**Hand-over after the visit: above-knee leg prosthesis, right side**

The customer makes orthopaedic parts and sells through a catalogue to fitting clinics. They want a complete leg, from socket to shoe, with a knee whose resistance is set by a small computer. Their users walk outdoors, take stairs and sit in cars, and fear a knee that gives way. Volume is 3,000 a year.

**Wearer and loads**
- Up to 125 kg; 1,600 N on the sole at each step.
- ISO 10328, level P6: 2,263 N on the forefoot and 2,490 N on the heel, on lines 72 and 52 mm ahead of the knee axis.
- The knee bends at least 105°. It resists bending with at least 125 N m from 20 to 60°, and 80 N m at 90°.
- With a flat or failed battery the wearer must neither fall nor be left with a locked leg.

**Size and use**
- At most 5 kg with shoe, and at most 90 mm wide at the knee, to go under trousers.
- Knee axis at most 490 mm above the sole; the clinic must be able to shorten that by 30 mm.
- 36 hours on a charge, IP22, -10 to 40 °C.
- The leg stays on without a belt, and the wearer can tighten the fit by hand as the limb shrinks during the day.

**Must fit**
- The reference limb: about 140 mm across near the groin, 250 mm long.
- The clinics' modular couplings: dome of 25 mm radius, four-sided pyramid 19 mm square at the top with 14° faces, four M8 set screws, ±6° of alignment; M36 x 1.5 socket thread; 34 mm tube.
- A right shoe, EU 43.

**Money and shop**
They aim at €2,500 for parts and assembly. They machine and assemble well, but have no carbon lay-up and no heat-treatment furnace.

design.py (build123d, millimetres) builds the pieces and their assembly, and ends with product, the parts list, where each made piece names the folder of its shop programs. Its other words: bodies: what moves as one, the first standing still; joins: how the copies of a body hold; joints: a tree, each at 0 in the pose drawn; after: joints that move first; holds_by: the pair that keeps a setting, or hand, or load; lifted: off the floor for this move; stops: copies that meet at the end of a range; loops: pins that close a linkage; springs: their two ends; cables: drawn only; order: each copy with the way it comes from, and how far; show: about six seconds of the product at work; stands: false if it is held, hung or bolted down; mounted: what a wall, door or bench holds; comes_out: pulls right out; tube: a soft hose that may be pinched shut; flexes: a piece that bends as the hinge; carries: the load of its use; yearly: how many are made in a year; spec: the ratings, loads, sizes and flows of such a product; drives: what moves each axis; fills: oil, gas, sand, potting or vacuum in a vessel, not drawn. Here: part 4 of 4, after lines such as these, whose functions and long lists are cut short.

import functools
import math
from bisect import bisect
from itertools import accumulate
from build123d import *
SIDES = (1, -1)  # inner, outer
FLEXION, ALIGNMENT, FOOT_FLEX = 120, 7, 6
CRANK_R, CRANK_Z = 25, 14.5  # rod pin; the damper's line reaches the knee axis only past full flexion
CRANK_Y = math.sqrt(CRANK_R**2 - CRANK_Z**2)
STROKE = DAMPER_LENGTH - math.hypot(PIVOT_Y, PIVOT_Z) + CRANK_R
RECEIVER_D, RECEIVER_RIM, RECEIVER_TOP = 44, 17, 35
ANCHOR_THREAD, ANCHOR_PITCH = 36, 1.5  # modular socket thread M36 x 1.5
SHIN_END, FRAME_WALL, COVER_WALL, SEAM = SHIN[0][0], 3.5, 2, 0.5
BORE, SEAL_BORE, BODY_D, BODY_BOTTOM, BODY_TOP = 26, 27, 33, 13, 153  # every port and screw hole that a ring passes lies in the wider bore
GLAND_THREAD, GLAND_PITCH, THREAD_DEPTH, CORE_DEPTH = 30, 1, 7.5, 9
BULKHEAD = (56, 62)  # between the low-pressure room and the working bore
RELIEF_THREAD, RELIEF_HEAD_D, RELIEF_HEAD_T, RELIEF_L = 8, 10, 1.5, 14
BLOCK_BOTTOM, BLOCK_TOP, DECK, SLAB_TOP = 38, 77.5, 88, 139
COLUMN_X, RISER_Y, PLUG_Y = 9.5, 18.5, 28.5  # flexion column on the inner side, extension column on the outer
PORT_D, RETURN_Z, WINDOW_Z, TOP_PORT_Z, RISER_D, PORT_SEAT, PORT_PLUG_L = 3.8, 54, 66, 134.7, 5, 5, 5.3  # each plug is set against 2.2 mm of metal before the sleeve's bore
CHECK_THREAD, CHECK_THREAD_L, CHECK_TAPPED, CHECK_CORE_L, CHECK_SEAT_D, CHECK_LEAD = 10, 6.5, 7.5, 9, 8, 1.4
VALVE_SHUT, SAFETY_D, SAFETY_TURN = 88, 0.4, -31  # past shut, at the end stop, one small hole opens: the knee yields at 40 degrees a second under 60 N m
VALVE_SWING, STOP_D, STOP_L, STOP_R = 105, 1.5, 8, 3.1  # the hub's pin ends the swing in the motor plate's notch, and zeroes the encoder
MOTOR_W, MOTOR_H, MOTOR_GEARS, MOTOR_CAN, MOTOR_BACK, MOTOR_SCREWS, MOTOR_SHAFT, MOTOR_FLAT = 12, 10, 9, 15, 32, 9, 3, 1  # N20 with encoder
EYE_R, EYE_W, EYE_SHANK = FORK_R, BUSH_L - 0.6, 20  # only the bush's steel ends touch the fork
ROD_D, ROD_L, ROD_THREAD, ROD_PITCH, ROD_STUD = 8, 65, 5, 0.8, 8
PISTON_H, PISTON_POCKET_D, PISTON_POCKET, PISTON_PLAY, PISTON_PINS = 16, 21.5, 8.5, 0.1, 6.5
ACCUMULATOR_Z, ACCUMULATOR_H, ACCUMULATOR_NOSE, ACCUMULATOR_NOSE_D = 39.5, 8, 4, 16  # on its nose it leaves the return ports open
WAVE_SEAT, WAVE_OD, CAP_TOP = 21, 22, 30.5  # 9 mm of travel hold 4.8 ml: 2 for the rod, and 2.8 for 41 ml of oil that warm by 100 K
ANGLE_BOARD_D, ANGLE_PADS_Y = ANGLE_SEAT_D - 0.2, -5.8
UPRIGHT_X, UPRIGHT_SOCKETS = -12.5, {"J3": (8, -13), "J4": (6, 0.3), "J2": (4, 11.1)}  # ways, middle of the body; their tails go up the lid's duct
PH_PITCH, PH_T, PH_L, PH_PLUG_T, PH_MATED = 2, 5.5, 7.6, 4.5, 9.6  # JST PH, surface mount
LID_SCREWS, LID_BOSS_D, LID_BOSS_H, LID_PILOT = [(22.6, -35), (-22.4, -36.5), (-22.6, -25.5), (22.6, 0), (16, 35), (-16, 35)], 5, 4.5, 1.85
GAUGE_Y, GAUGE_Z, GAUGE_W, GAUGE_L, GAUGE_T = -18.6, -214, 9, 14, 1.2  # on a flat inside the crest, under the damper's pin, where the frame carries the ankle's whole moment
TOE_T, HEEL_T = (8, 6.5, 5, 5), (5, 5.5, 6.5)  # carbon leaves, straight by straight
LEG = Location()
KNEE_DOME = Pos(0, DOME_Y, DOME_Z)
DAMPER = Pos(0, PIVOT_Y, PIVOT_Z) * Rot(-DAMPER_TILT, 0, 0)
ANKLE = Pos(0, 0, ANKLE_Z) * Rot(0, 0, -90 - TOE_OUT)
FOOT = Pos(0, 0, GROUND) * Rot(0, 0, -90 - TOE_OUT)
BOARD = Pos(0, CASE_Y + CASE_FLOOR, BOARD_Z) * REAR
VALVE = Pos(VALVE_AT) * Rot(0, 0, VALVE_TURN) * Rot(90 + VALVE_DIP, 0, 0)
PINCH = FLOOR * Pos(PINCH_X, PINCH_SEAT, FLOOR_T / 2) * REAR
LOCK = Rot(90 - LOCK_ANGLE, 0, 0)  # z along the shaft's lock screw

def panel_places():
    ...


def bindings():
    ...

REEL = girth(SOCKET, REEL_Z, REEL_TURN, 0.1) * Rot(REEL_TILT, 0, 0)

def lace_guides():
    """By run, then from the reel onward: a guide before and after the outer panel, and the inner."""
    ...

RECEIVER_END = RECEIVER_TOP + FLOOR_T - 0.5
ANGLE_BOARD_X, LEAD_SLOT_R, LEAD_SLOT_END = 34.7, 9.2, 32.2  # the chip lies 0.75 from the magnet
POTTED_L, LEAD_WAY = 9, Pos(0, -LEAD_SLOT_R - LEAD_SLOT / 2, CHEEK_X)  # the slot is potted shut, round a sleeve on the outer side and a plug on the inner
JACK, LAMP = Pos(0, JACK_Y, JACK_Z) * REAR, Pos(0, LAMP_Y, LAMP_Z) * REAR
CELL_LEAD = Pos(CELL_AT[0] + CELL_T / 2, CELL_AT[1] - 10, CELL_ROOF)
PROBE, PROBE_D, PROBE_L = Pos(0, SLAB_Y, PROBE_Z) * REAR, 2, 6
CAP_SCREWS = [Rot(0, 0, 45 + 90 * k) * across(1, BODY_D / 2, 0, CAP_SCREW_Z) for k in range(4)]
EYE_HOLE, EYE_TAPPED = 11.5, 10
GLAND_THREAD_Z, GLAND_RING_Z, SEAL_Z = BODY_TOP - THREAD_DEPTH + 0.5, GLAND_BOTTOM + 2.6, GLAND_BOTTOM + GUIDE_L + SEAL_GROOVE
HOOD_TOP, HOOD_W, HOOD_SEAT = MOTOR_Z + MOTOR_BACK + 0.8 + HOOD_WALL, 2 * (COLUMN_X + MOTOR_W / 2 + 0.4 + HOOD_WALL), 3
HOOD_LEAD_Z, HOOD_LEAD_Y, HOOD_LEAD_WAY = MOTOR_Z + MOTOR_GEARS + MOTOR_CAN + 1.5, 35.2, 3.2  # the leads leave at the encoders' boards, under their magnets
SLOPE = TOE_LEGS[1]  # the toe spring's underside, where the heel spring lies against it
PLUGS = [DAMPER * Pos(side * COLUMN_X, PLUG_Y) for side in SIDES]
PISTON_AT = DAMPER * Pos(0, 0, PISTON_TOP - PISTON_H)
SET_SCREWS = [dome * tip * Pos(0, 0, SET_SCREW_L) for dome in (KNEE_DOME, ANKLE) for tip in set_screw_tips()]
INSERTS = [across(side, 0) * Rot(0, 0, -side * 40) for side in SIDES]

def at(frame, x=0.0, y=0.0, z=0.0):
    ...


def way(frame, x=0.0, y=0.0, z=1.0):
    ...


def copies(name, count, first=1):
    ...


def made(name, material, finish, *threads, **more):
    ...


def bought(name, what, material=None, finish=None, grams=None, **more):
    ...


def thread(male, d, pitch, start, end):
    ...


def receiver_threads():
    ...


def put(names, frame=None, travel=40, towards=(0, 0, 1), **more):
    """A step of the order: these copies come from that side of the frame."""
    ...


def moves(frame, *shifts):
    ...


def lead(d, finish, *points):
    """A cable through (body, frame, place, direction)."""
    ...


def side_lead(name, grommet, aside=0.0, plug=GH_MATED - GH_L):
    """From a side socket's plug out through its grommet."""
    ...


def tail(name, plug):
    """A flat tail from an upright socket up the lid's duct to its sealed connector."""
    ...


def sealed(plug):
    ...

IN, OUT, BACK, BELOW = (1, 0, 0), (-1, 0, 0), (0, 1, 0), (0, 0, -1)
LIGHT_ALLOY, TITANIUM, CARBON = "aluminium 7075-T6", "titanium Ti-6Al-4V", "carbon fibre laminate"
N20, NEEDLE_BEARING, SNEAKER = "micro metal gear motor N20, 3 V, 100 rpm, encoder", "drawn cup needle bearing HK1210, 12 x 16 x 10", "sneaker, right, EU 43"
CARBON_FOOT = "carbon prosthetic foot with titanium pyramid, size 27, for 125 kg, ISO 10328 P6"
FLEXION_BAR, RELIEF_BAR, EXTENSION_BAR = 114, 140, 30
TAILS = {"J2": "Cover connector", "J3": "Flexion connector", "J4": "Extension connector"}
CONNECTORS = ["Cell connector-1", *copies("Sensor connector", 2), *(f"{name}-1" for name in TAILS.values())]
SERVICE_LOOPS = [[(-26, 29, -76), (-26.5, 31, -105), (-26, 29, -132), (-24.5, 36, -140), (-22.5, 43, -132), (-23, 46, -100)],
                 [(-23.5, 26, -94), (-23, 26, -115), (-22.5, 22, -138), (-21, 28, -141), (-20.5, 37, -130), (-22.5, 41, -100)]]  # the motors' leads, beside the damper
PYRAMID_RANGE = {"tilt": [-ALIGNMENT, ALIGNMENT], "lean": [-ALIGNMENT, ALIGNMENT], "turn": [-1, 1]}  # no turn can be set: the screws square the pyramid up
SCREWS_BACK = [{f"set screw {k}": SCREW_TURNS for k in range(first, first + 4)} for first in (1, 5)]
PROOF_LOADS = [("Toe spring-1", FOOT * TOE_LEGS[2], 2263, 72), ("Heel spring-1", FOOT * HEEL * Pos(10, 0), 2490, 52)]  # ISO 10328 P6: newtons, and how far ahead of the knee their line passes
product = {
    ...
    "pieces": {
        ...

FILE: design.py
        **bought("Socket receiver", "modular pyramid receiver with M36 x 1.5 stud, for 125 kg", TITANIUM, "titanium", 80,
                 threads=[thread(True, ANCHOR_THREAD, ANCHOR_PITCH, RECEIVER_TOP + 2, RECEIVER_END), *receiver_threads()]),
        **bought("Set screw", "ISO4026 M8x14"),  # 15 N m; every metal thread without a lock nut is set in medium thread locker
        **bought("Clamp screw", "ISO4762 M5x25", "stainless steel", "stainless steel"),  # A2-70, tightened to 4 N m
        **made("Clamp jaw", "stainless steel 316", "polished stainless steel"),
        **made("Knee head", LIGHT_ALLOY, "polished aluminium"),
        **made("Knee shaft", "bearing steel 100Cr6", "chrome"),
        **bought("Lock screw", "ISO4026 M5x16"),
        **bought("Magnet", "MAGNET 6x2.5"),  # magnetised across its diameter
        **bought("Thrust washer", "ptfe washer M12, 13 x 24 x 2.5", "ptfe", "white plastic", 1.7),
        **made("Crank pin", "stainless steel 420", "stainless steel"),
        **bought("Circlip", "shaft circlip DIN 471 8 x 0.8, groove 7.6 x 0.9", "spring steel", "blackened spring steel", 0.235, flexible=True),
        **made("Shin frame", "aluminium A356", "#2a2a2b paint"),
        **made("Bearing insert", LIGHT_ALLOY, "aluminium"),
        **bought("Needle cup", NEEDLE_BEARING, "case-hardened sheet steel", "bright steel", 2.53),
        **bought("Needles", NEEDLE_BEARING, "bearing steel 100Cr6 needles in a steel cage", "bright steel", 2.07),
        **bought("Knee seal", "sealing ring G 12 x 16 x 3 for needle bearings", "rubber NBR", "black rubber", 0.6),
        **made("Pivot cap", "aluminium 6061-T6", "aluminium"),
        **made("Angle board", "FR4", "green"),
        **bought("Lead sleeve", f"insulating sleeve 1.5 x 2.4, cut to {POTTED_L}", "silicone", "black rubber", 0.03),
        **bought("Slot plug", f"round sealing strip 2.4, cut to {POTTED_L}", "silicone", "black rubber", 0.04),
        **made("Bumper", "TPU", "black rubber"),  # polyurethane, 55 Shore D
        **made("Pin bearer", LIGHT_ALLOY, "black anodised aluminium"),
        **made("Pivot pin", "stainless steel 420", "stainless steel"),
        **bought("Pin screw", "ISO7380 M8x10", "steel", "blackened steel"),
        **made("Main board", "FR4", "green"),
        **bought("Board screw", "ISO7380 M3x10"),
        **bought("Cell connector", "keyed side-entry board socket with plug, JST PH, 3 ways, 2 A", "PA6", "white plastic", 0.4),
        **bought("Sensor connector", "latching side-entry board socket with plug, JST GH, 4 ways, 1 A", "PA6", "white plastic", 0.3),
        **{name: {"bought": f"latching board socket with plug, JST GH, {UPRIGHT_SOCKETS[socket][0]} ways, 1 A", "material": "PA6", "finish": "white plastic", "grams": 0.4} for socket, name in TAILS.items()},
        **made("Board case", "PC-ABS", "black plastic"),
        **made("Case lid", "PC-ABS", "black plastic"),
        **made("Duct plug", "PC-ABS", "black plastic"),
        **made("Case gasket", "foam", "black foam"),
        **bought("Grommet", "slit cable grommet 5 x 4.5 x 3 for a 1.6 mm lead", "rubber NBR", "black rubber", 0.07),
        **bought("Sealed connector", "keyed push-pull socket with plug, 7 mm, 8 ways, 1 A, IP67", "PA6", "black plastic", 1.5),
        **bought("Sound membrane", "self-adhesive acoustic vent, 7 mm, IP67", "PET", "white plastic", 0.02),
        **bought("Lid screw", "TAPPING 2.2x6.5"),
        **made("Cell cradle", "PA6 V0", "black plastic"),
        **made("Cell cap", "PA6 V0", "black plastic"),

        **bought("Cell", "lithium polymer pouch cell 703450, 3.7 V, 1400 mAh, with protection board and thermistor", "foil pouch, lithium polymer", "silver foil", 26),
        **made("Calf cover", "ASA", "#2a2a2b plastic"),
        **bought("Cover screw", "ISO7380 M3x8"),
        **bought("Charging socket", "JACK 5.5x2.1"),
        **bought("Socket nut", "ISO4035 M8x1"),
        **bought("Dust cap", "dust cap for a 5.5 x 2.1 socket", "silicone", "black rubber", 0.3),
        **bought("Status lamp", "LED 3"),
        **made("Cylinder", LIGHT_ALLOY, "dark grey anodised aluminium", thread(False, GLAND_THREAD, GLAND_PITCH, BODY_TOP, BODY_TOP - THREAD_DEPTH),
               thread(False, RELIEF_THREAD, 1, BULKHEAD[0] + RELIEF_HEAD_T, BULKHEAD[1]),
               *({"male": False, "d": CHECK_THREAD, "pitch": 1, "from": [side * COLUMN_X, RISER_Y, BLOCK_BOTTOM], "to": [side * COLUMN_X, RISER_Y, BLOCK_BOTTOM + CHECK_TAPPED]} for side in SIDES)),
        **made("End cap", LIGHT_ALLOY, "aluminium"),
        **bought("Cap screw", "ISO10642 M3x8"),
        **bought("Pivot bush", "wrapped composite bush 12 x 14 x 10", "mild steel strip with sintered bronze and PTFE lining", "tin-plated steel", 3.1),
        **bought("Rod bush", "wrapped composite bush 8 x 10 x 12", "mild steel strip with sintered bronze and PTFE lining", "tin-plated steel", 2.54),
        **bought("Relief valve", f"screw-in relief cartridge M8 x 1, opens at {RELIEF_BAR} bar", "stainless steel", "stainless steel", 3.5, threads=[thread(True, RELIEF_THREAD, 1, RELIEF_HEAD_T, BULKHEAD[1] - BULKHEAD[0] + 1)]),
        **bought("Wave spring", "crest-to-crest wave spring 22 x 18, free length 28, 10 N/mm", "stainless steel", "steel", 6),  # keeps the oil at 1.8 to 3.5 bar, which refills either side through its check valve
        **made("Accumulator piston", LIGHT_ALLOY, "aluminium"),
        **bought("Bore ring", "ORING 22.5x2", "rubber NBR"),
        **made("Extension spring", "spring steel", "steel"),
        **made("Piston", LIGHT_ALLOY, "aluminium", thread(False, ROD_THREAD, ROD_PITCH, PISTON_H, PISTON_POCKET)),
        **bought("Piston seal", "low-friction piston seal 26 x 21.1 x 2.2, PTFE glide ring on its O-ring, 400 bar", "rubber NBR under a PTFE ring", "brown plastic", 0.7),
        **bought("Wear ring", "split piston guide ring 26 x 23.5 x 3.8, bronze-filled PTFE", "ptfe", "brown plastic", 1, flexible=True),
        **made("Piston rod", "alloy steel 42CrMo4", "chrome", thread(True, ROD_THREAD, ROD_PITCH, -2, -ROD_STUD), thread(True, ROD_THREAD, ROD_PITCH, ROD_L + 2, ROD_L + ROD_STUD)),
        **made("Rod eye", LIGHT_ALLOY, "aluminium", thread(False, ROD_THREAD, ROD_PITCH, -EYE_SHANK, EYE_TAPPED - EYE_SHANK)),
        **made("Gland", LIGHT_ALLOY, "aluminium", thread(True, GLAND_THREAD, GLAND_PITCH, GLAND_THREAD_Z, BODY_TOP - 2)),
        **bought("Gland ring", "ORING 23.5x2", "rubber NBR"),
        **bought("Rod seal", "hydraulic rod seal 8 x 14 x 4, polyurethane u-cup, 400 bar", "polyurethane 93 shore a", "blue", 0.4),
        **bought("Rod wiper", "press-in rod wiper 8 x 14 x 3.5/5", "rubber NBR", "black rubber", 0.8),
        **made("Rod guide", "phosphor bronze", "bronze"),
        **made("Check seat", "stainless steel 303", "stainless steel", thread(True, CHECK_THREAD, 1, BLOCK_BOTTOM, BLOCK_BOTTOM + CHECK_THREAD_L)),
        **bought("Seat ring", "ORING 6.3x1", "rubber NBR"),
        **bought("Check ball", "BALL 5.5"),
        **made("Check spring", "stainless steel 304", "stainless steel"),
        **bought("Port plug", "expander sealing plug 5 mm, ball and grooved sleeve, 350 bar", "steel", "zinc steel", 0.7),
        **bought("Fill plug", "ISO4026 M6x6"),  # set in thread sealant
        **made("Valve sleeve", "phosphor bronze", "bronze"),
        **bought("Sleeve ring", "ORING 8.3x1", "rubber NBR"),  # 90 Shore A, against extrusion at full pressure
        **bought("Sleeve screw", "ISO4026 M3x8"),
        **made("Valve plug", "stainless steel 420", "stainless steel"),
        **made("Drive hub", "stainless steel 303", "stainless steel"),
        **bought("Plug ring", "ORING 2.3x1", "rubber NBR"),
        **made("Plug washer", "PTFE", "white plastic"),
        **bought("Drive pin", "ISO2338 1.5x8"),
        **bought("Hub screw", "ISO4026 M2x3"),
        **bought("Stop pin", "ISO2338 1.5x8"),
        **made("Motor plate", "aluminium 5052-H32", "aluminium"),
        **bought("Valve motor", N20, "steel", "zinc steel", 10.5, threads=[{"male": False, "d": 1.6, "pitch": 0.35, "from": [x, 0, 0], "to": [x, 0, -1.5]} for x in (-MOTOR_SCREWS / 2, MOTOR_SCREWS / 2)]),
        **bought("Motor shaft", N20, "steel", "steel", 1.5),
        **bought("Motor screw", "countersunk screw ISO 7046 M1.6 x 3", "steel", "zinc steel", 0.05, threads=[thread(True, 1.6, 0.35, -0.7, -3)]),
        **bought("Block screw", "ISO4762 M2.5x8"),
        **bought("Heat probe", "thermistor probe 10 k, 2 x 6", "epoxy resin", "black plastic", 0.05),
        **made("Motor hood", "PA6", "black plastic"),
        **made("Tube", "aluminium 6061-T6", "#dcb46c anodised aluminium"),
        **bought("Strain gauge", "sealed foil strain gauge, full bridge, 1000 ohm, 14 x 9", "polyimide foil", "amber plastic", 0.2),
        **bought("Ankle receiver", "modular pyramid receiver with bonding spigot for 34 mm tube, for 125 kg", TITANIUM, "titanium", 125, threads=receiver_threads()),
        **bought("Foot adapter", CARBON_FOOT, TITANIUM, "titanium", 140),
        **bought("Adapter bolt", CARBON_FOOT, "steel", "blackened steel", 7),
        **bought("Toe spring", CARBON_FOOT, CARBON, "black plastic", 128),
        **bought("Heel spring", CARBON_FOOT, CARBON, "black plastic", 64),
        **bought("Heel bolt", CARBON_FOOT, "steel", "blackened steel", 5),
        **bought("Heel nut", CARBON_FOOT, "steel", "zinc steel", 2.3),
        **made("Foot shell", "rubber EPDM", "black rubber"),
        **bought("Sneaker upper", SNEAKER, "leather", "#f6f3ec leather", 130),
        **bought("Sneaker midsole", SNEAKER, "foam", "#f4f0e8 rubber", 110),
        **bought("Sneaker outsole", SNEAKER, "rubber", "#c08a36 rubber", 110),
    },
    "bodies": {
        "socket": ["Outer socket-1"],
        "reel": ["Reel knob-1"],
        "head": ["Knee head-1", "Knee shaft-1", "Lock screw-1", "Magnet-1", "Crank pin-1", *copies("Circlip", 2), *copies("Thrust washer", 2), *copies("Needles", 2)],
        "shin": ["Shin frame-1", *copies("Bearing insert", 2), *copies("Needle cup", 2), *copies("Knee seal", 2), *copies("Pivot cap", 2), "Angle board-1", "Lead sleeve-1", "Slot plug-1", *copies("Bumper", 2),
                 *copies("Pin bearer", 2), "Pivot pin-1", *copies("Pin screw", 2), "Clamp jaw-1", *copies("Clamp screw", 2), "Strain gauge-1", "Board case-1", "Main board-1", *copies("Board screw", 2), *CONNECTORS, *copies("Grommet", 3), "Case gasket-1", "Case lid-1", "Duct plug-1",
                 *copies("Sealed connector", 3), "Sound membrane-1", *copies("Lid screw", len(LID_SCREWS)), "Cell cradle-1", "Cell-1", "Cell cap-1", "Calf cover-1", *copies("Cover screw", 6),
                 "Charging socket-1", "Socket nut-1", "Dust cap-1", "Status lamp-1"],
        "damper": ["Cylinder-1", "End cap-1", *copies("Cap screw", 4), *copies("Pivot bush", 2), "Relief valve-1", "Wave spring-1", "Extension spring-1", "Gland-1", "Gland ring-1", "Rod seal-1", "Rod wiper-1", "Rod guide-1",
                   *copies("Check seat", 2), *copies("Seat ring", 2), *copies("Check ball", 2), *copies("Check spring", 2), *copies("Port plug", 4), "Fill plug-1", *copies("Valve sleeve", 2), "Motor plate-1",
                   *copies("Sleeve ring", 2), *copies("Sleeve screw", 2), *copies("Valve motor", 2), *copies("Motor screw", 4), *copies("Block screw", 3), "Heat probe-1", "Motor hood-1"],
        "rod": ["Piston rod-1", "Piston-1", "Piston seal-1", "Wear ring-1", "Rod eye-1", "Rod bush-1"],
        "accumulator": ["Accumulator piston-1", "Bore ring-1"],
        **{f"{name} plug": [f"{piece}-{k}" for piece in ("Valve plug", "Plug ring", "Plug washer", "Drive pin", "Drive hub", "Hub screw", "Stop pin", "Motor shaft")] for k, name in ((1, "flexion"), (2, "extension"))},
        "tube": ["Tube-1", "Ankle receiver-1"],  # the tube is cut to the wearer's length at its top
        "ankle": ["Foot adapter-1", *copies("Adapter bolt", 2)],
        "foot": ["Toe spring-1", "Heel spring-1", *copies("Heel bolt", 2), *copies("Heel nut", 2), "Foot shell-1", "Sneaker upper-1", "Sneaker midsole-1", "Sneaker outsole-1"],
        **{f"screw {k}": [f"Set screw-{k}"] for k in range(1, 9)},
    },
    "joins": [
        ["Liner-1", "Inner socket-1", "rests"],  # its sealing lip and the suction hold it in
        ["Distal filler-1", "Outer socket-1", "weld"], ["Valve boss-1", "Outer socket-1", "weld"], ["Valve housing-1", "Valve boss-1", "weld"],  # hot-plate welds; the filler's runs over its whole lap
        *([guide, "Outer socket-1", "weld"] for guide in copies("Lace guide", 8)),
        ["Lace-1", "Reel base-1", "tie"], ["Magnet-1", "Knee shaft-1", "glue"],
        ["Angle board-1", "Bearing insert-2", "glue"], ["Cell-1", "Cell cradle-1", "glue"], ["Cell cap-1", "Cell cradle-1", "glue"],  # the cell is renewed in its sealed tray
        ["Lead sleeve-1", "Bearing insert-2", "glue"], ["Slot plug-1", "Bearing insert-1", "glue"], ["Strain gauge-1", "Shin frame-1", "glue"], ["Heat probe-1", "Cylinder-1", "glue"], ["Rod wiper-1", "Gland-1", "press"],
        ["Status lamp-1", "Calf cover-1", "glue"], ["Dust cap-1", "Charging socket-1", "press"], ["Rod guide-1", "Gland-1", "press"], ["Rod bush-1", "Rod eye-1", "press"], ["Ankle receiver-1", "Tube-1", "glue"],
        *([f"{a}-{k}", b.format(k), how] for k in (1, 2) for a, b, how in (
            ("Panel", "Pad-{}", "glue"), ("Bearing insert", "Shin frame-1", "glue"), ("Needle cup", "Bearing insert-{}", "press"), ("Pivot cap", "Bearing insert-{}", "press"),
            ("Pin bearer", "Shin frame-1", "glue"), ("Pivot bush", "End cap-1", "press"), ("Stop pin", "Drive hub-{}", "glue"), ("Drive pin", "Valve plug-{}", "glue"),
            ("Bumper", "Shin frame-1", "glue"), ("Knee seal", "Bearing insert-{}", "press"))),
        *([plug, "Cylinder-1", "press"] for plug in copies("Port plug", 4)),
        *([connector, "Main board-1", "solder"] for connector in CONNECTORS),
        *([piece, "Case lid-1", "glue"] for piece in (*copies("Sealed connector", 3), "Sound membrane-1", "Duct plug-1")), *([grommet, "Board case-1", "glue"] for grommet in copies("Grommet", 3)),
    ],
    "joints": [
        {"name": "socket pyramid", "type": "ball", "on": "socket", "moves": "head", "at": at(KNEE_DOME), "axis": way(LEG), "range": PYRAMID_RANGE,
         "after": SCREWS_BACK[0], "holds_by": ["Set screw-1", "Knee head-1"], "lifted": True},
        {"name": "knee", "type": "hinge", "on": "head", "moves": "shin", "at": at(LEG), "axis": way(LEG, *IN), "range": [0, FLEXION], "holds_by": "load", "lifted": True},
        {"name": "damper pivot", "type": "hinge", "on": "shin", "moves": "damper", "at": at(DAMPER), "axis": way(LEG, *IN)},  # the crank rocks it by 7 degrees
        {"name": "piston", "type": "slide", "on": "damper", "moves": "rod", "at": at(PISTON_AT), "axis": way(DAMPER), "range": [-STROKE - 0.5, 0.5]},
        {"name": "accumulator", "type": "slide", "on": "damper", "moves": "accumulator", "at": at(DAMPER, z=ACCUMULATOR_Z), "axis": way(DAMPER), "holds_by": "load",
         "range": [CAP_TOP - ACCUMULATOR_Z, BULKHEAD[0] - ACCUMULATOR_Z - ACCUMULATOR_H - ACCUMULATOR_NOSE]},  # the rod's oil moves it 3.7; 5.3 more are for heat, 4.5 for cold and loss
        *({"name": f"{name} valve", "type": "hinge", "on": "damper", "moves": f"{name} plug", "at": at(place, z=DECK), "axis": way(DAMPER), "range": [0, VALVE_SWING]} for name, place in zip(("flexion", "extension"), PLUGS)),
        {"name": "toe-out", "type": "hinge", "on": "shin", "moves": "tube", "at": at(LEG, z=SHIN_END), "axis": way(LEG), "holds_by": ["Shin frame-1", "Tube-1"]},  # set at fitting
        {"name": "foot pyramid", "type": "ball", "on": "tube", "moves": "ankle", "at": at(ANKLE), "axis": way(LEG), "range": PYRAMID_RANGE,
         "after": SCREWS_BACK[1], "holds_by": ["Set screw-5", "Foot adapter-1"], "lifted": True},
        # The leaves give 17 mm at toe and heel
        {"name": "foot spring", "type": "hinge", "on": "ankle", "moves": "foot", "at": at(FOOT * SLOPE, z=TOE_T[1] / 2), "axis": way(FOOT, 0, -1, 0), "range": [-FOOT_FLEX, FOOT_FLEX], "flexes": "Toe spring-1", "lifted": True},
        *({"name": f"set screw {k}", "type": "screw", "on": "socket" if k < 5 else "tube", "moves": f"screw {k}", "at": at(place), "axis": way(place), "pitch": 1.25, "range": [0, 12 * 360], "comes_out": True}
          for k, place in enumerate(SET_SCREWS, 1)),
        {"name": "lace reel", "type": "hinge", "on": "socket", "moves": "reel", "at": at(REEL), "axis": way(REEL), "holds_by": ["Reel base-1", "Reel knob-1"]},
    ],
    "loops": [{"between": ["rod", "head"], "at": at(LEG, 0, CRANK_Y, CRANK_Z), "axis": way(LEG, *IN)}],
    "stops": [{"joint": "knee", "at": 0, "between": ["Knee head-1", "Bumper-1"]}, {"joint": "knee", "at": FLEXION, "between": ["Knee head-1", "Bumper-2"]},
              *({"joint": f"{name} valve", "at": end, "between": [f"Stop pin-{k}", "Motor plate-1"]} for k, name in ((1, "flexion"), (2, "extension")) for end in (0, VALVE_SWING))],
    "springs": [
        {"copy": "Extension spring-1", "from": ["damper", at(DAMPER, z=BULKHEAD[1])], "to": ["rod", at(PISTON_AT, z=PISTON_POCKET)]},
        {"copy": "Wave spring-1", "from": ["damper", at(DAMPER, z=WAVE_SEAT)], "to": ["accumulator", at(DAMPER, z=ACCUMULATOR_Z)]}],
    "drives": [{"joint": f"{name} valve", "by": [f"Valve motor-{k}", f"Motor shaft-{k}"], "rated": 0.03, "peak": 0.12, "speed": 600, "brake": False} for k, name in ((1, "flexion"), (2, "extension"))],
    # Supply: the cell gives 3.7 V, 1.4 A at most, through its plug BT1 (2 A), a 2 A fuse and the two 4 A transistors of the power path to three regulators, each with its own current limit.
    # Rails: 3 V, 1 A for the two DRV8837 bridges and their pull-ups; 3.3 V, 0.6 A for the logic, which stays on the board; a switched 3.3 V, 0.6 A for all that hangs on leads.
    # Hold-up: a 0.47 F capacitor behind a diode keeps 1 J for the 0.2 J that sets both valves safe, and for the buzzer, if cell, plug or fuse drops out.
    # Safe knee: the flexion valve at its far stop, where it yields slowly, and the extension valve open. Both are end stops, so a shorted or broken sensor lead doesn't keep the processor from them.
    # While the processor is in reset or dead, pull-ups drive both valves there and sound the buzzer; a capacitor on the bridges' sleep pins ends the drive within 1 s. There is no stop button or brake coil.
    # Off and on: told by radio, or by the charger plugged three times, the processor sets the knee safe and opens the power path, which leaves under 10 uA; the charger switches it on.
    # Charging: 5 V, 0.5 A from the socket in the calf cover through J2, a fuse and a reverse diode; it takes the load off the cell, the BQ21040 gives the cell 0.27 A, and its thermistor is read. The status lamp, on J2, shows charging and full.
    # Valve motors, 0.57 A each at stall: a bridge and two encoder channels each, through J3 and J4 (1 A); J3 also reads the damper's heat probe.
    # Knee angle: MT6701 on I2C through J5. Load: the frame's gauge bridge through J6 to the INA333.
    # On the main board: the inertial sensor, the buzzer (flat cell, hot damper, fault) and the radio by which the knee is set to its wearer.
    # J2 to J4 lead to three sealed connectors, keyed apart. Their leads lie in loops, so they are plugged with the damper swung out. The lamp's two cores are drawn from the charging socket
    "cables": [
        *(lead(0.75, colour, *side_lead("BT1", 0, aside, PH_MATED - PH_L), *(("shin", LEG, (x - aside, y, z)) for x, y, z in ((25.5, -12, -70), (24, 10, -66), (24, 19, -72), (24, 10, -76))),
               ("shin", CELL_LEAD, (0, -aside, 3), BELOW), ("shin", CELL_LEAD, (0, -aside, -1.5), BELOW))
          for colour, aside in (("red pvc", -0.4), ("black pvc", 0.4))),  # the thermistor's core runs with them
        tail("J3", 0), tail("J4", 1), tail("J2", 2),
        *(lead(2, "black pvc", sealed(plug), *(("shin", LEG, point) for point in loop), ("damper", DAMPER, (-HOOD_W / 2 - 0.5, y, HOOD_LEAD_Z), IN), ("damper", DAMPER, (end, y, HOOD_LEAD_Z), IN))
          for plug, (loop, y, end) in enumerate(zip(SERVICE_LOOPS, (HOOD_LEAD_Y, PLUG_Y), (COLUMN_X - 2, -COLUMN_X - MOTOR_W / 2)))),
        lead(0.6, "red pvc", ("damper", DAMPER * PROBE, (0, 0, 0), (0, 0, 1)), ("damper", DAMPER, (0, HOOD_LEAD_Y - 1, HOOD_LEAD_Z), BACK)),
        lead(1.4, "black pvc", *side_lead("J5", 1), ("shin", LEG, (-26.3, -15, -50)), ("shin", LEG, (-24.5, -6, -42)), ("shin", LEG, (-21, -6, -22)), ("shin", LEG, (-20, -9, -10.5)), ("shin", LEG, (-20.5, -15, -2)),  # bonded along the cheek
             ("shin", INSERTS[1], (0, -13.5, 20)), ("shin", INSERTS[1], (0, -10.4, 23.6), (0, 0, 1)), ("shin", INSERTS[1], (0, -10.4, 30.6), (0, 0, 1)),
             ("shin", INSERTS[1], (0, ANGLE_PADS_Y, ANGLE_BOARD_X - 0.9), BACK)),
        lead(1.5, "black pvc", *side_lead("J6", 2), ("shin", LEG, (-8, -19, -145)), ("shin", LEG, (-5, -18, -175)), ("shin", LEG, (0, GAUGE_Y + GAUGE_T - 0.3, GAUGE_Z + GAUGE_L / 2), BELOW)),
        lead(2, "black pvc", sealed(2), ("shin", LEG, (-26, 23, -114)), ("shin", LEG, (-25, 16, -135)), ("shin", LEG, (-20.5, 22, -164)), ("shin", LEG, (-9, 29, -177)), ("shin", JACK, (0, 0, -13), (0, 0, 1))),
        *(lead(0.8, colour, ("shin", JACK, (2 * pole, 0, -13), BELOW), ("shin", LEG, (2 * pole, 35, -177)), ("shin", LAMP, (1.27 * pole, 0, -8), (0, 0, 1))) for colour, pole in (("red pvc", 1), ("black pvc", -1))),
    ],
    "order": [
        {"group": "valve housing", "steps": [put("Valve housing-1"), put("Valve ring-1", VALVE, 10, BELOW)]},
        {"group": "socket", "steps": [
            put("Outer socket-1"), put("Anchor-1", LEG, 320),
            put("Socket receiver-1", LEG, 40, BELOW), put("Clamp screw-3", PINCH, 50), put("Distal filler-1", LEG, 320), put("Inner socket-1", LEG, 300, (0.02, 0, 1)),
            put("Valve boss-1", VALVE), put("@valve housing", VALVE), put("Valve flange-1", path=[*moves(VALVE, (0, 0, -40)), *moves(LEG, (15, 0, 320))]), put(["Suction valve-1", "Valve button-1"], VALVE),
            *(step for k, place in enumerate(bindings(), 1) for step in (put(f"Binding nut-{k}", place, 15, BELOW), put(f"Binding screw-{k}", place, 15))), put("Liner-1", LEG, 300, (0.02, 0, 1)),
            *(put(f"{piece}-{k}", place) for k, place in enumerate(panel_places(), 1) for piece in ("Pad", "Panel")), put(["Reel base-1", "Reel knob-1"], REEL), put(copies("Reel screw", 2), REEL, 15),
            *(put(f"Lace guide-{k}", place, 10) for k, place in enumerate(sum(lace_guides(), []), 1)), put("Lace-1", in_place="threaded")]},
        {"group": "gland", "steps": [put("Gland-1"), put("Rod seal-1", DAMPER, 20, BELOW), put("Rod guide-1", DAMPER, 20, BELOW), put("Gland ring-1", DAMPER, 10, BELOW), put("Rod wiper-1", DAMPER, 10)]},
        {"group": "piston", "steps": [put("Piston-1"), put("Piston seal-1", DAMPER, 10), put("Wear ring-1", DAMPER, 10, BELOW)]},
        {"group": "rod", "steps": [  # the rod enters its seal from the heel's side
            put("Rod eye-1"), put("Rod bush-1", LEG, 20, IN), put("Piston rod-1", DAMPER, 20, BELOW), put("@gland", DAMPER, 40, BELOW), put("@piston", DAMPER, 20, BELOW)]},
        {"group": "accumulator", "steps": [put("Accumulator piston-1"), put("Bore ring-1", DAMPER, 10)]},
        *({"group": f"seat {k}", "steps": [put(f"Check seat-{k}"), put(f"Seat ring-{k}", DAMPER, 15)]} for k in (1, 2)),
        *({"group": f"plug {k}", "steps": [put(f"Valve plug-{k}"), put(f"Plug washer-{k}", DAMPER, 12), put(f"Plug ring-{k}", DAMPER, 10)]} for k in (1, 2)),
        *({"group": f"valve {k}", "steps": [put(f"Valve sleeve-{k}"), put(f"Sleeve ring-{k}", DAMPER, 10), put(f"@plug {k}", DAMPER, 25, BELOW), put(f"Drive pin-{k}", DAMPER, 12, IN)]} for k in (1, 2)),
        *({"group": f"hub {k}", "steps": [put(f"Drive hub-{k}"), put(f"Stop pin-{k}", DAMPER, 12)]} for k in (1, 2)),
        {"group": "motors", "steps": [
            put("Motor plate-1"), *(put([f"Valve motor-{k}", f"Motor shaft-{k}"], DAMPER) for k in (1, 2)), put(copies("Motor screw", 4), DAMPER, 10, BELOW),
            put(["@hub 1", "@hub 2"], DAMPER, 20, BELOW), put(copies("Hub screw", 2), DAMPER, 10, (0, -1, 0))]},
        {"group": "end cap", "steps": [put("End cap-1"), put("Pivot bush-1", LEG, 20, IN), put("Pivot bush-2", LEG, 20, OUT)]},
        {"group": "damper", "steps": [
            put("Cylinder-1"), put(copies("Port plug", 4), DAMPER, 10, BACK), put(["@valve 1", "@valve 2"], DAMPER, 100), put(copies("Sleeve screw", 2), DAMPER, 15, BACK),
            put("Heat probe-1", DAMPER, 10, BACK), put("Relief valve-1", DAMPER, 65, BELOW),
            put(copies("Check spring", 2), DAMPER, 65, BELOW), put(copies("Check ball", 2), DAMPER, 55, BELOW), put(["@seat 1", "@seat 2"], DAMPER, 55, BELOW),
            put("@accumulator", DAMPER, 45, BELOW), put("Wave spring-1", DAMPER, 35, BELOW), put("@end cap", DAMPER, 30, BELOW), *(put(f"Cap screw-{k}", DAMPER * place, 15) for k, place in enumerate(CAP_SCREWS, 1)),
            put("Extension spring-1", DAMPER, 100), put("@rod", DAMPER, 60), put("@motors", DAMPER, 90),
            put(copies("Block screw", 2), DAMPER, 60), put("Fill plug-1", DAMPER, 30), put("Motor hood-1", DAMPER, 30, BACK), put("Block screw-3", DAMPER, 30, BACK),
            put("Knee head-1", LEG), put("Crank pin-1", LEG, 50, IN), put("Circlip-1", LEG, 10, IN), put("Circlip-2", LEG, 10, OUT), put("Thrust washer-1", LEG, 10, IN), put("Thrust washer-2", LEG, 10, OUT)]},
        {"group": "main board", "steps": [put("Main board-1"), put(CONNECTORS, BOARD, 10)]},
        {"group": "lid", "steps": [put("Case lid-1"), put([*copies("Sealed connector", 3), "Sound membrane-1"], BOARD, 20), put("Duct plug-1", BOARD, 10, BACK)]},
        {"group": "cell", "steps": [put("Cell cradle-1"), put("Cell-1", LEG, 20, IN), put("Cell cap-1", LEG, 10, IN)]},
        {"group": "shaft", "steps": [put("Knee shaft-1"), put("Magnet-1", LEG, 10, OUT)]},
        {"group": "bearing 1", "steps": [put("Bearing insert-1"), put(["Needle cup-1", "Needles-1"], LEG, 20, OUT), put("Knee seal-1", LEG, 10, OUT), put("Slot plug-1", INSERTS[0], 10, (0, -1, 0))]},
        {"group": "bearing 2", "steps": [put("Bearing insert-2"), put(["Needle cup-2", "Needles-2"], LEG, 20, IN), put("Knee seal-2", LEG, 10, IN),
                                         put("Lead sleeve-1", INSERTS[1], 10, (0, -1, 0)), put("Angle board-1", LEG, 20, OUT)]},
        {"group": "calf cover", "steps": [put("Calf cover-1"), put("Socket nut-1", JACK, 15, BELOW), put("Charging socket-1", JACK, 20), put("Dust cap-1", JACK, 15), put("Status lamp-1", LAMP, 15, BELOW)]},
        {"group": "tube", "steps": [put("Tube-1"), put("Ankle receiver-1", LEG, 40, BELOW)]},
        {"group": "foot", "steps": [
            put(["Toe spring-1", "Heel spring-1", "Foot adapter-1", *copies("Adapter bolt", 2), *copies("Heel bolt", 2), *copies("Heel nut", 2)]), put("Foot shell-1", in_place="opened")]},
        put("Shin frame-1"), put("Bumper-1", LEG), put("Bumper-2", LEG, 60, BACK), put("Strain gauge-1", path=moves(LEG, (0, 10, 0), (0, 10, 45), (0, 90, 45))), put("@bearing 1", LEG, 30, IN), put("@bearing 2", LEG, 30, OUT),
        put("Pin bearer-1", LEG, 30, IN), put("Pin bearer-2", LEG, 30, OUT),
        put("Board case-1", LEG, 100, BACK), put("@main board", LEG, 100, BACK), put(copies("Board screw", 2), LEG, 100, BACK),
        put(copies("Grommet", 3), BOARD, 8),  # angle board, gauge and cell are plugged in now; the cell hangs behind the frame on its lead until the lid is on
        put("Case gasket-1", LEG, 100, BACK), put("@lid", path=moves(LEG, (0, 4, 0), (1, 22, 0), (2.5, 10, 0), (0, 90, 0))), put(copies("Lid screw", len(LID_SCREWS)), BOARD, 8),
        put("@cell", path=moves(LEG, (-6, 12, 0), (-6, 90, 0))), put(copies("Cover screw", 2), LEG, 100, BACK),
        put("@damper", path=moves(LEG, (0, 0, 14), (0, 12, 22), (0, 12, 240))), put("@shaft", LEG, 80, IN), put("Lock screw-1", LOCK, 50),  # the three sealed plugs go in now, with the damper swung back
        put("Pivot pin-1", LEG, 70, IN), put("Pin screw-1", LEG, 20, IN), put("Pin screw-2", LEG, 20, OUT),
        put("Pivot cap-1", LEG, 20, IN), put("Pivot cap-2", LEG, 20, OUT), put("@calf cover", LEG, 40, BACK), put(copies("Cover screw", 4, 3), LEG, 40, BACK),
        put("@tube", LEG, 60, BELOW), put("Clamp jaw-1", LEG, 20, IN), put(copies("Clamp screw", 2), LEG, 40, IN),
        put("@foot", LEG, 40, BELOW), *(put(f"Set screw-{k}", SET_SCREWS[k - 1], 16) for k in range(5, 9)),
        put("@socket", LEG, 40), *(put(f"Set screw-{k}", SET_SCREWS[k - 1], 16) for k in range(1, 5)),
        put(["Sneaker upper-1", "Sneaker midsole-1", "Sneaker outsole-1"], in_place="tied"),
    ],
    "show": [
        {"move": {"flexion valve": 70, "foot spring": -5}, "seconds": 0.5}, {"move": {"knee": 15, "foot spring": 0}, "seconds": 0.5}, {"move": {"knee": 0, "foot spring": 6}, "seconds": 0.6},
        {"move": {"flexion valve": 0, "knee": 62, "foot spring": 0, "accumulator": -2.3}, "seconds": 0.9}, {"move": {"extension valve": 60, "knee": 0, "accumulator": 0}, "seconds": 0.9},
        {"move": {"flexion valve": 50, "extension valve": 0, "knee": 115, "accumulator": -3.7}, "seconds": 1.5}, {"move": {"flexion valve": 0, "knee": 0, "accumulator": 0}, "seconds": 1.2}],
    "stands": False,
    "mounted": ["Liner-1"],  # on the wearer's limb
    "carries": [{"on": ["Sneaker outsole-1"], "newtons": 1600, "way": way(LEG)}],  # a wearer of 125 kg, walking
    "fills": [{"in": "Cylinder-1", "of": "mineral oil, ISO 11158 HV 32", "litres": 0.041}],  # a thinner one slips past the shut valves
    "spec": {
        "grams": 4300,
        "volts": 3.7, "run_hours": 36, "ip": 22,
        "loads": [{"in": "Cylinder-1", "bar": RELIEF_BAR},
                  *({"on": leaf_copy, "newtons": newtons, "way": way(LEG, *(Vector(0, -ahead) - place.position)), "at": at(place)} for leaf_copy, place, newtons, ahead in PROOF_LOADS)],
        "flows": [{"of": "oil", "bar": bar, "in": at(DAMPER, 0, 11.5, z), "out": at(DAMPER, 0, 10.5, RETURN_Z), "open": {valve: 0}, "shut": {valve: VALVE_SHUT}, "bore": 2}
                  for valve, bar, z in (("flexion valve", FLEXION_BAR, WINDOW_Z), ("extension valve", EXTENSION_BAR, TOP_PORT_Z))],
    },
}
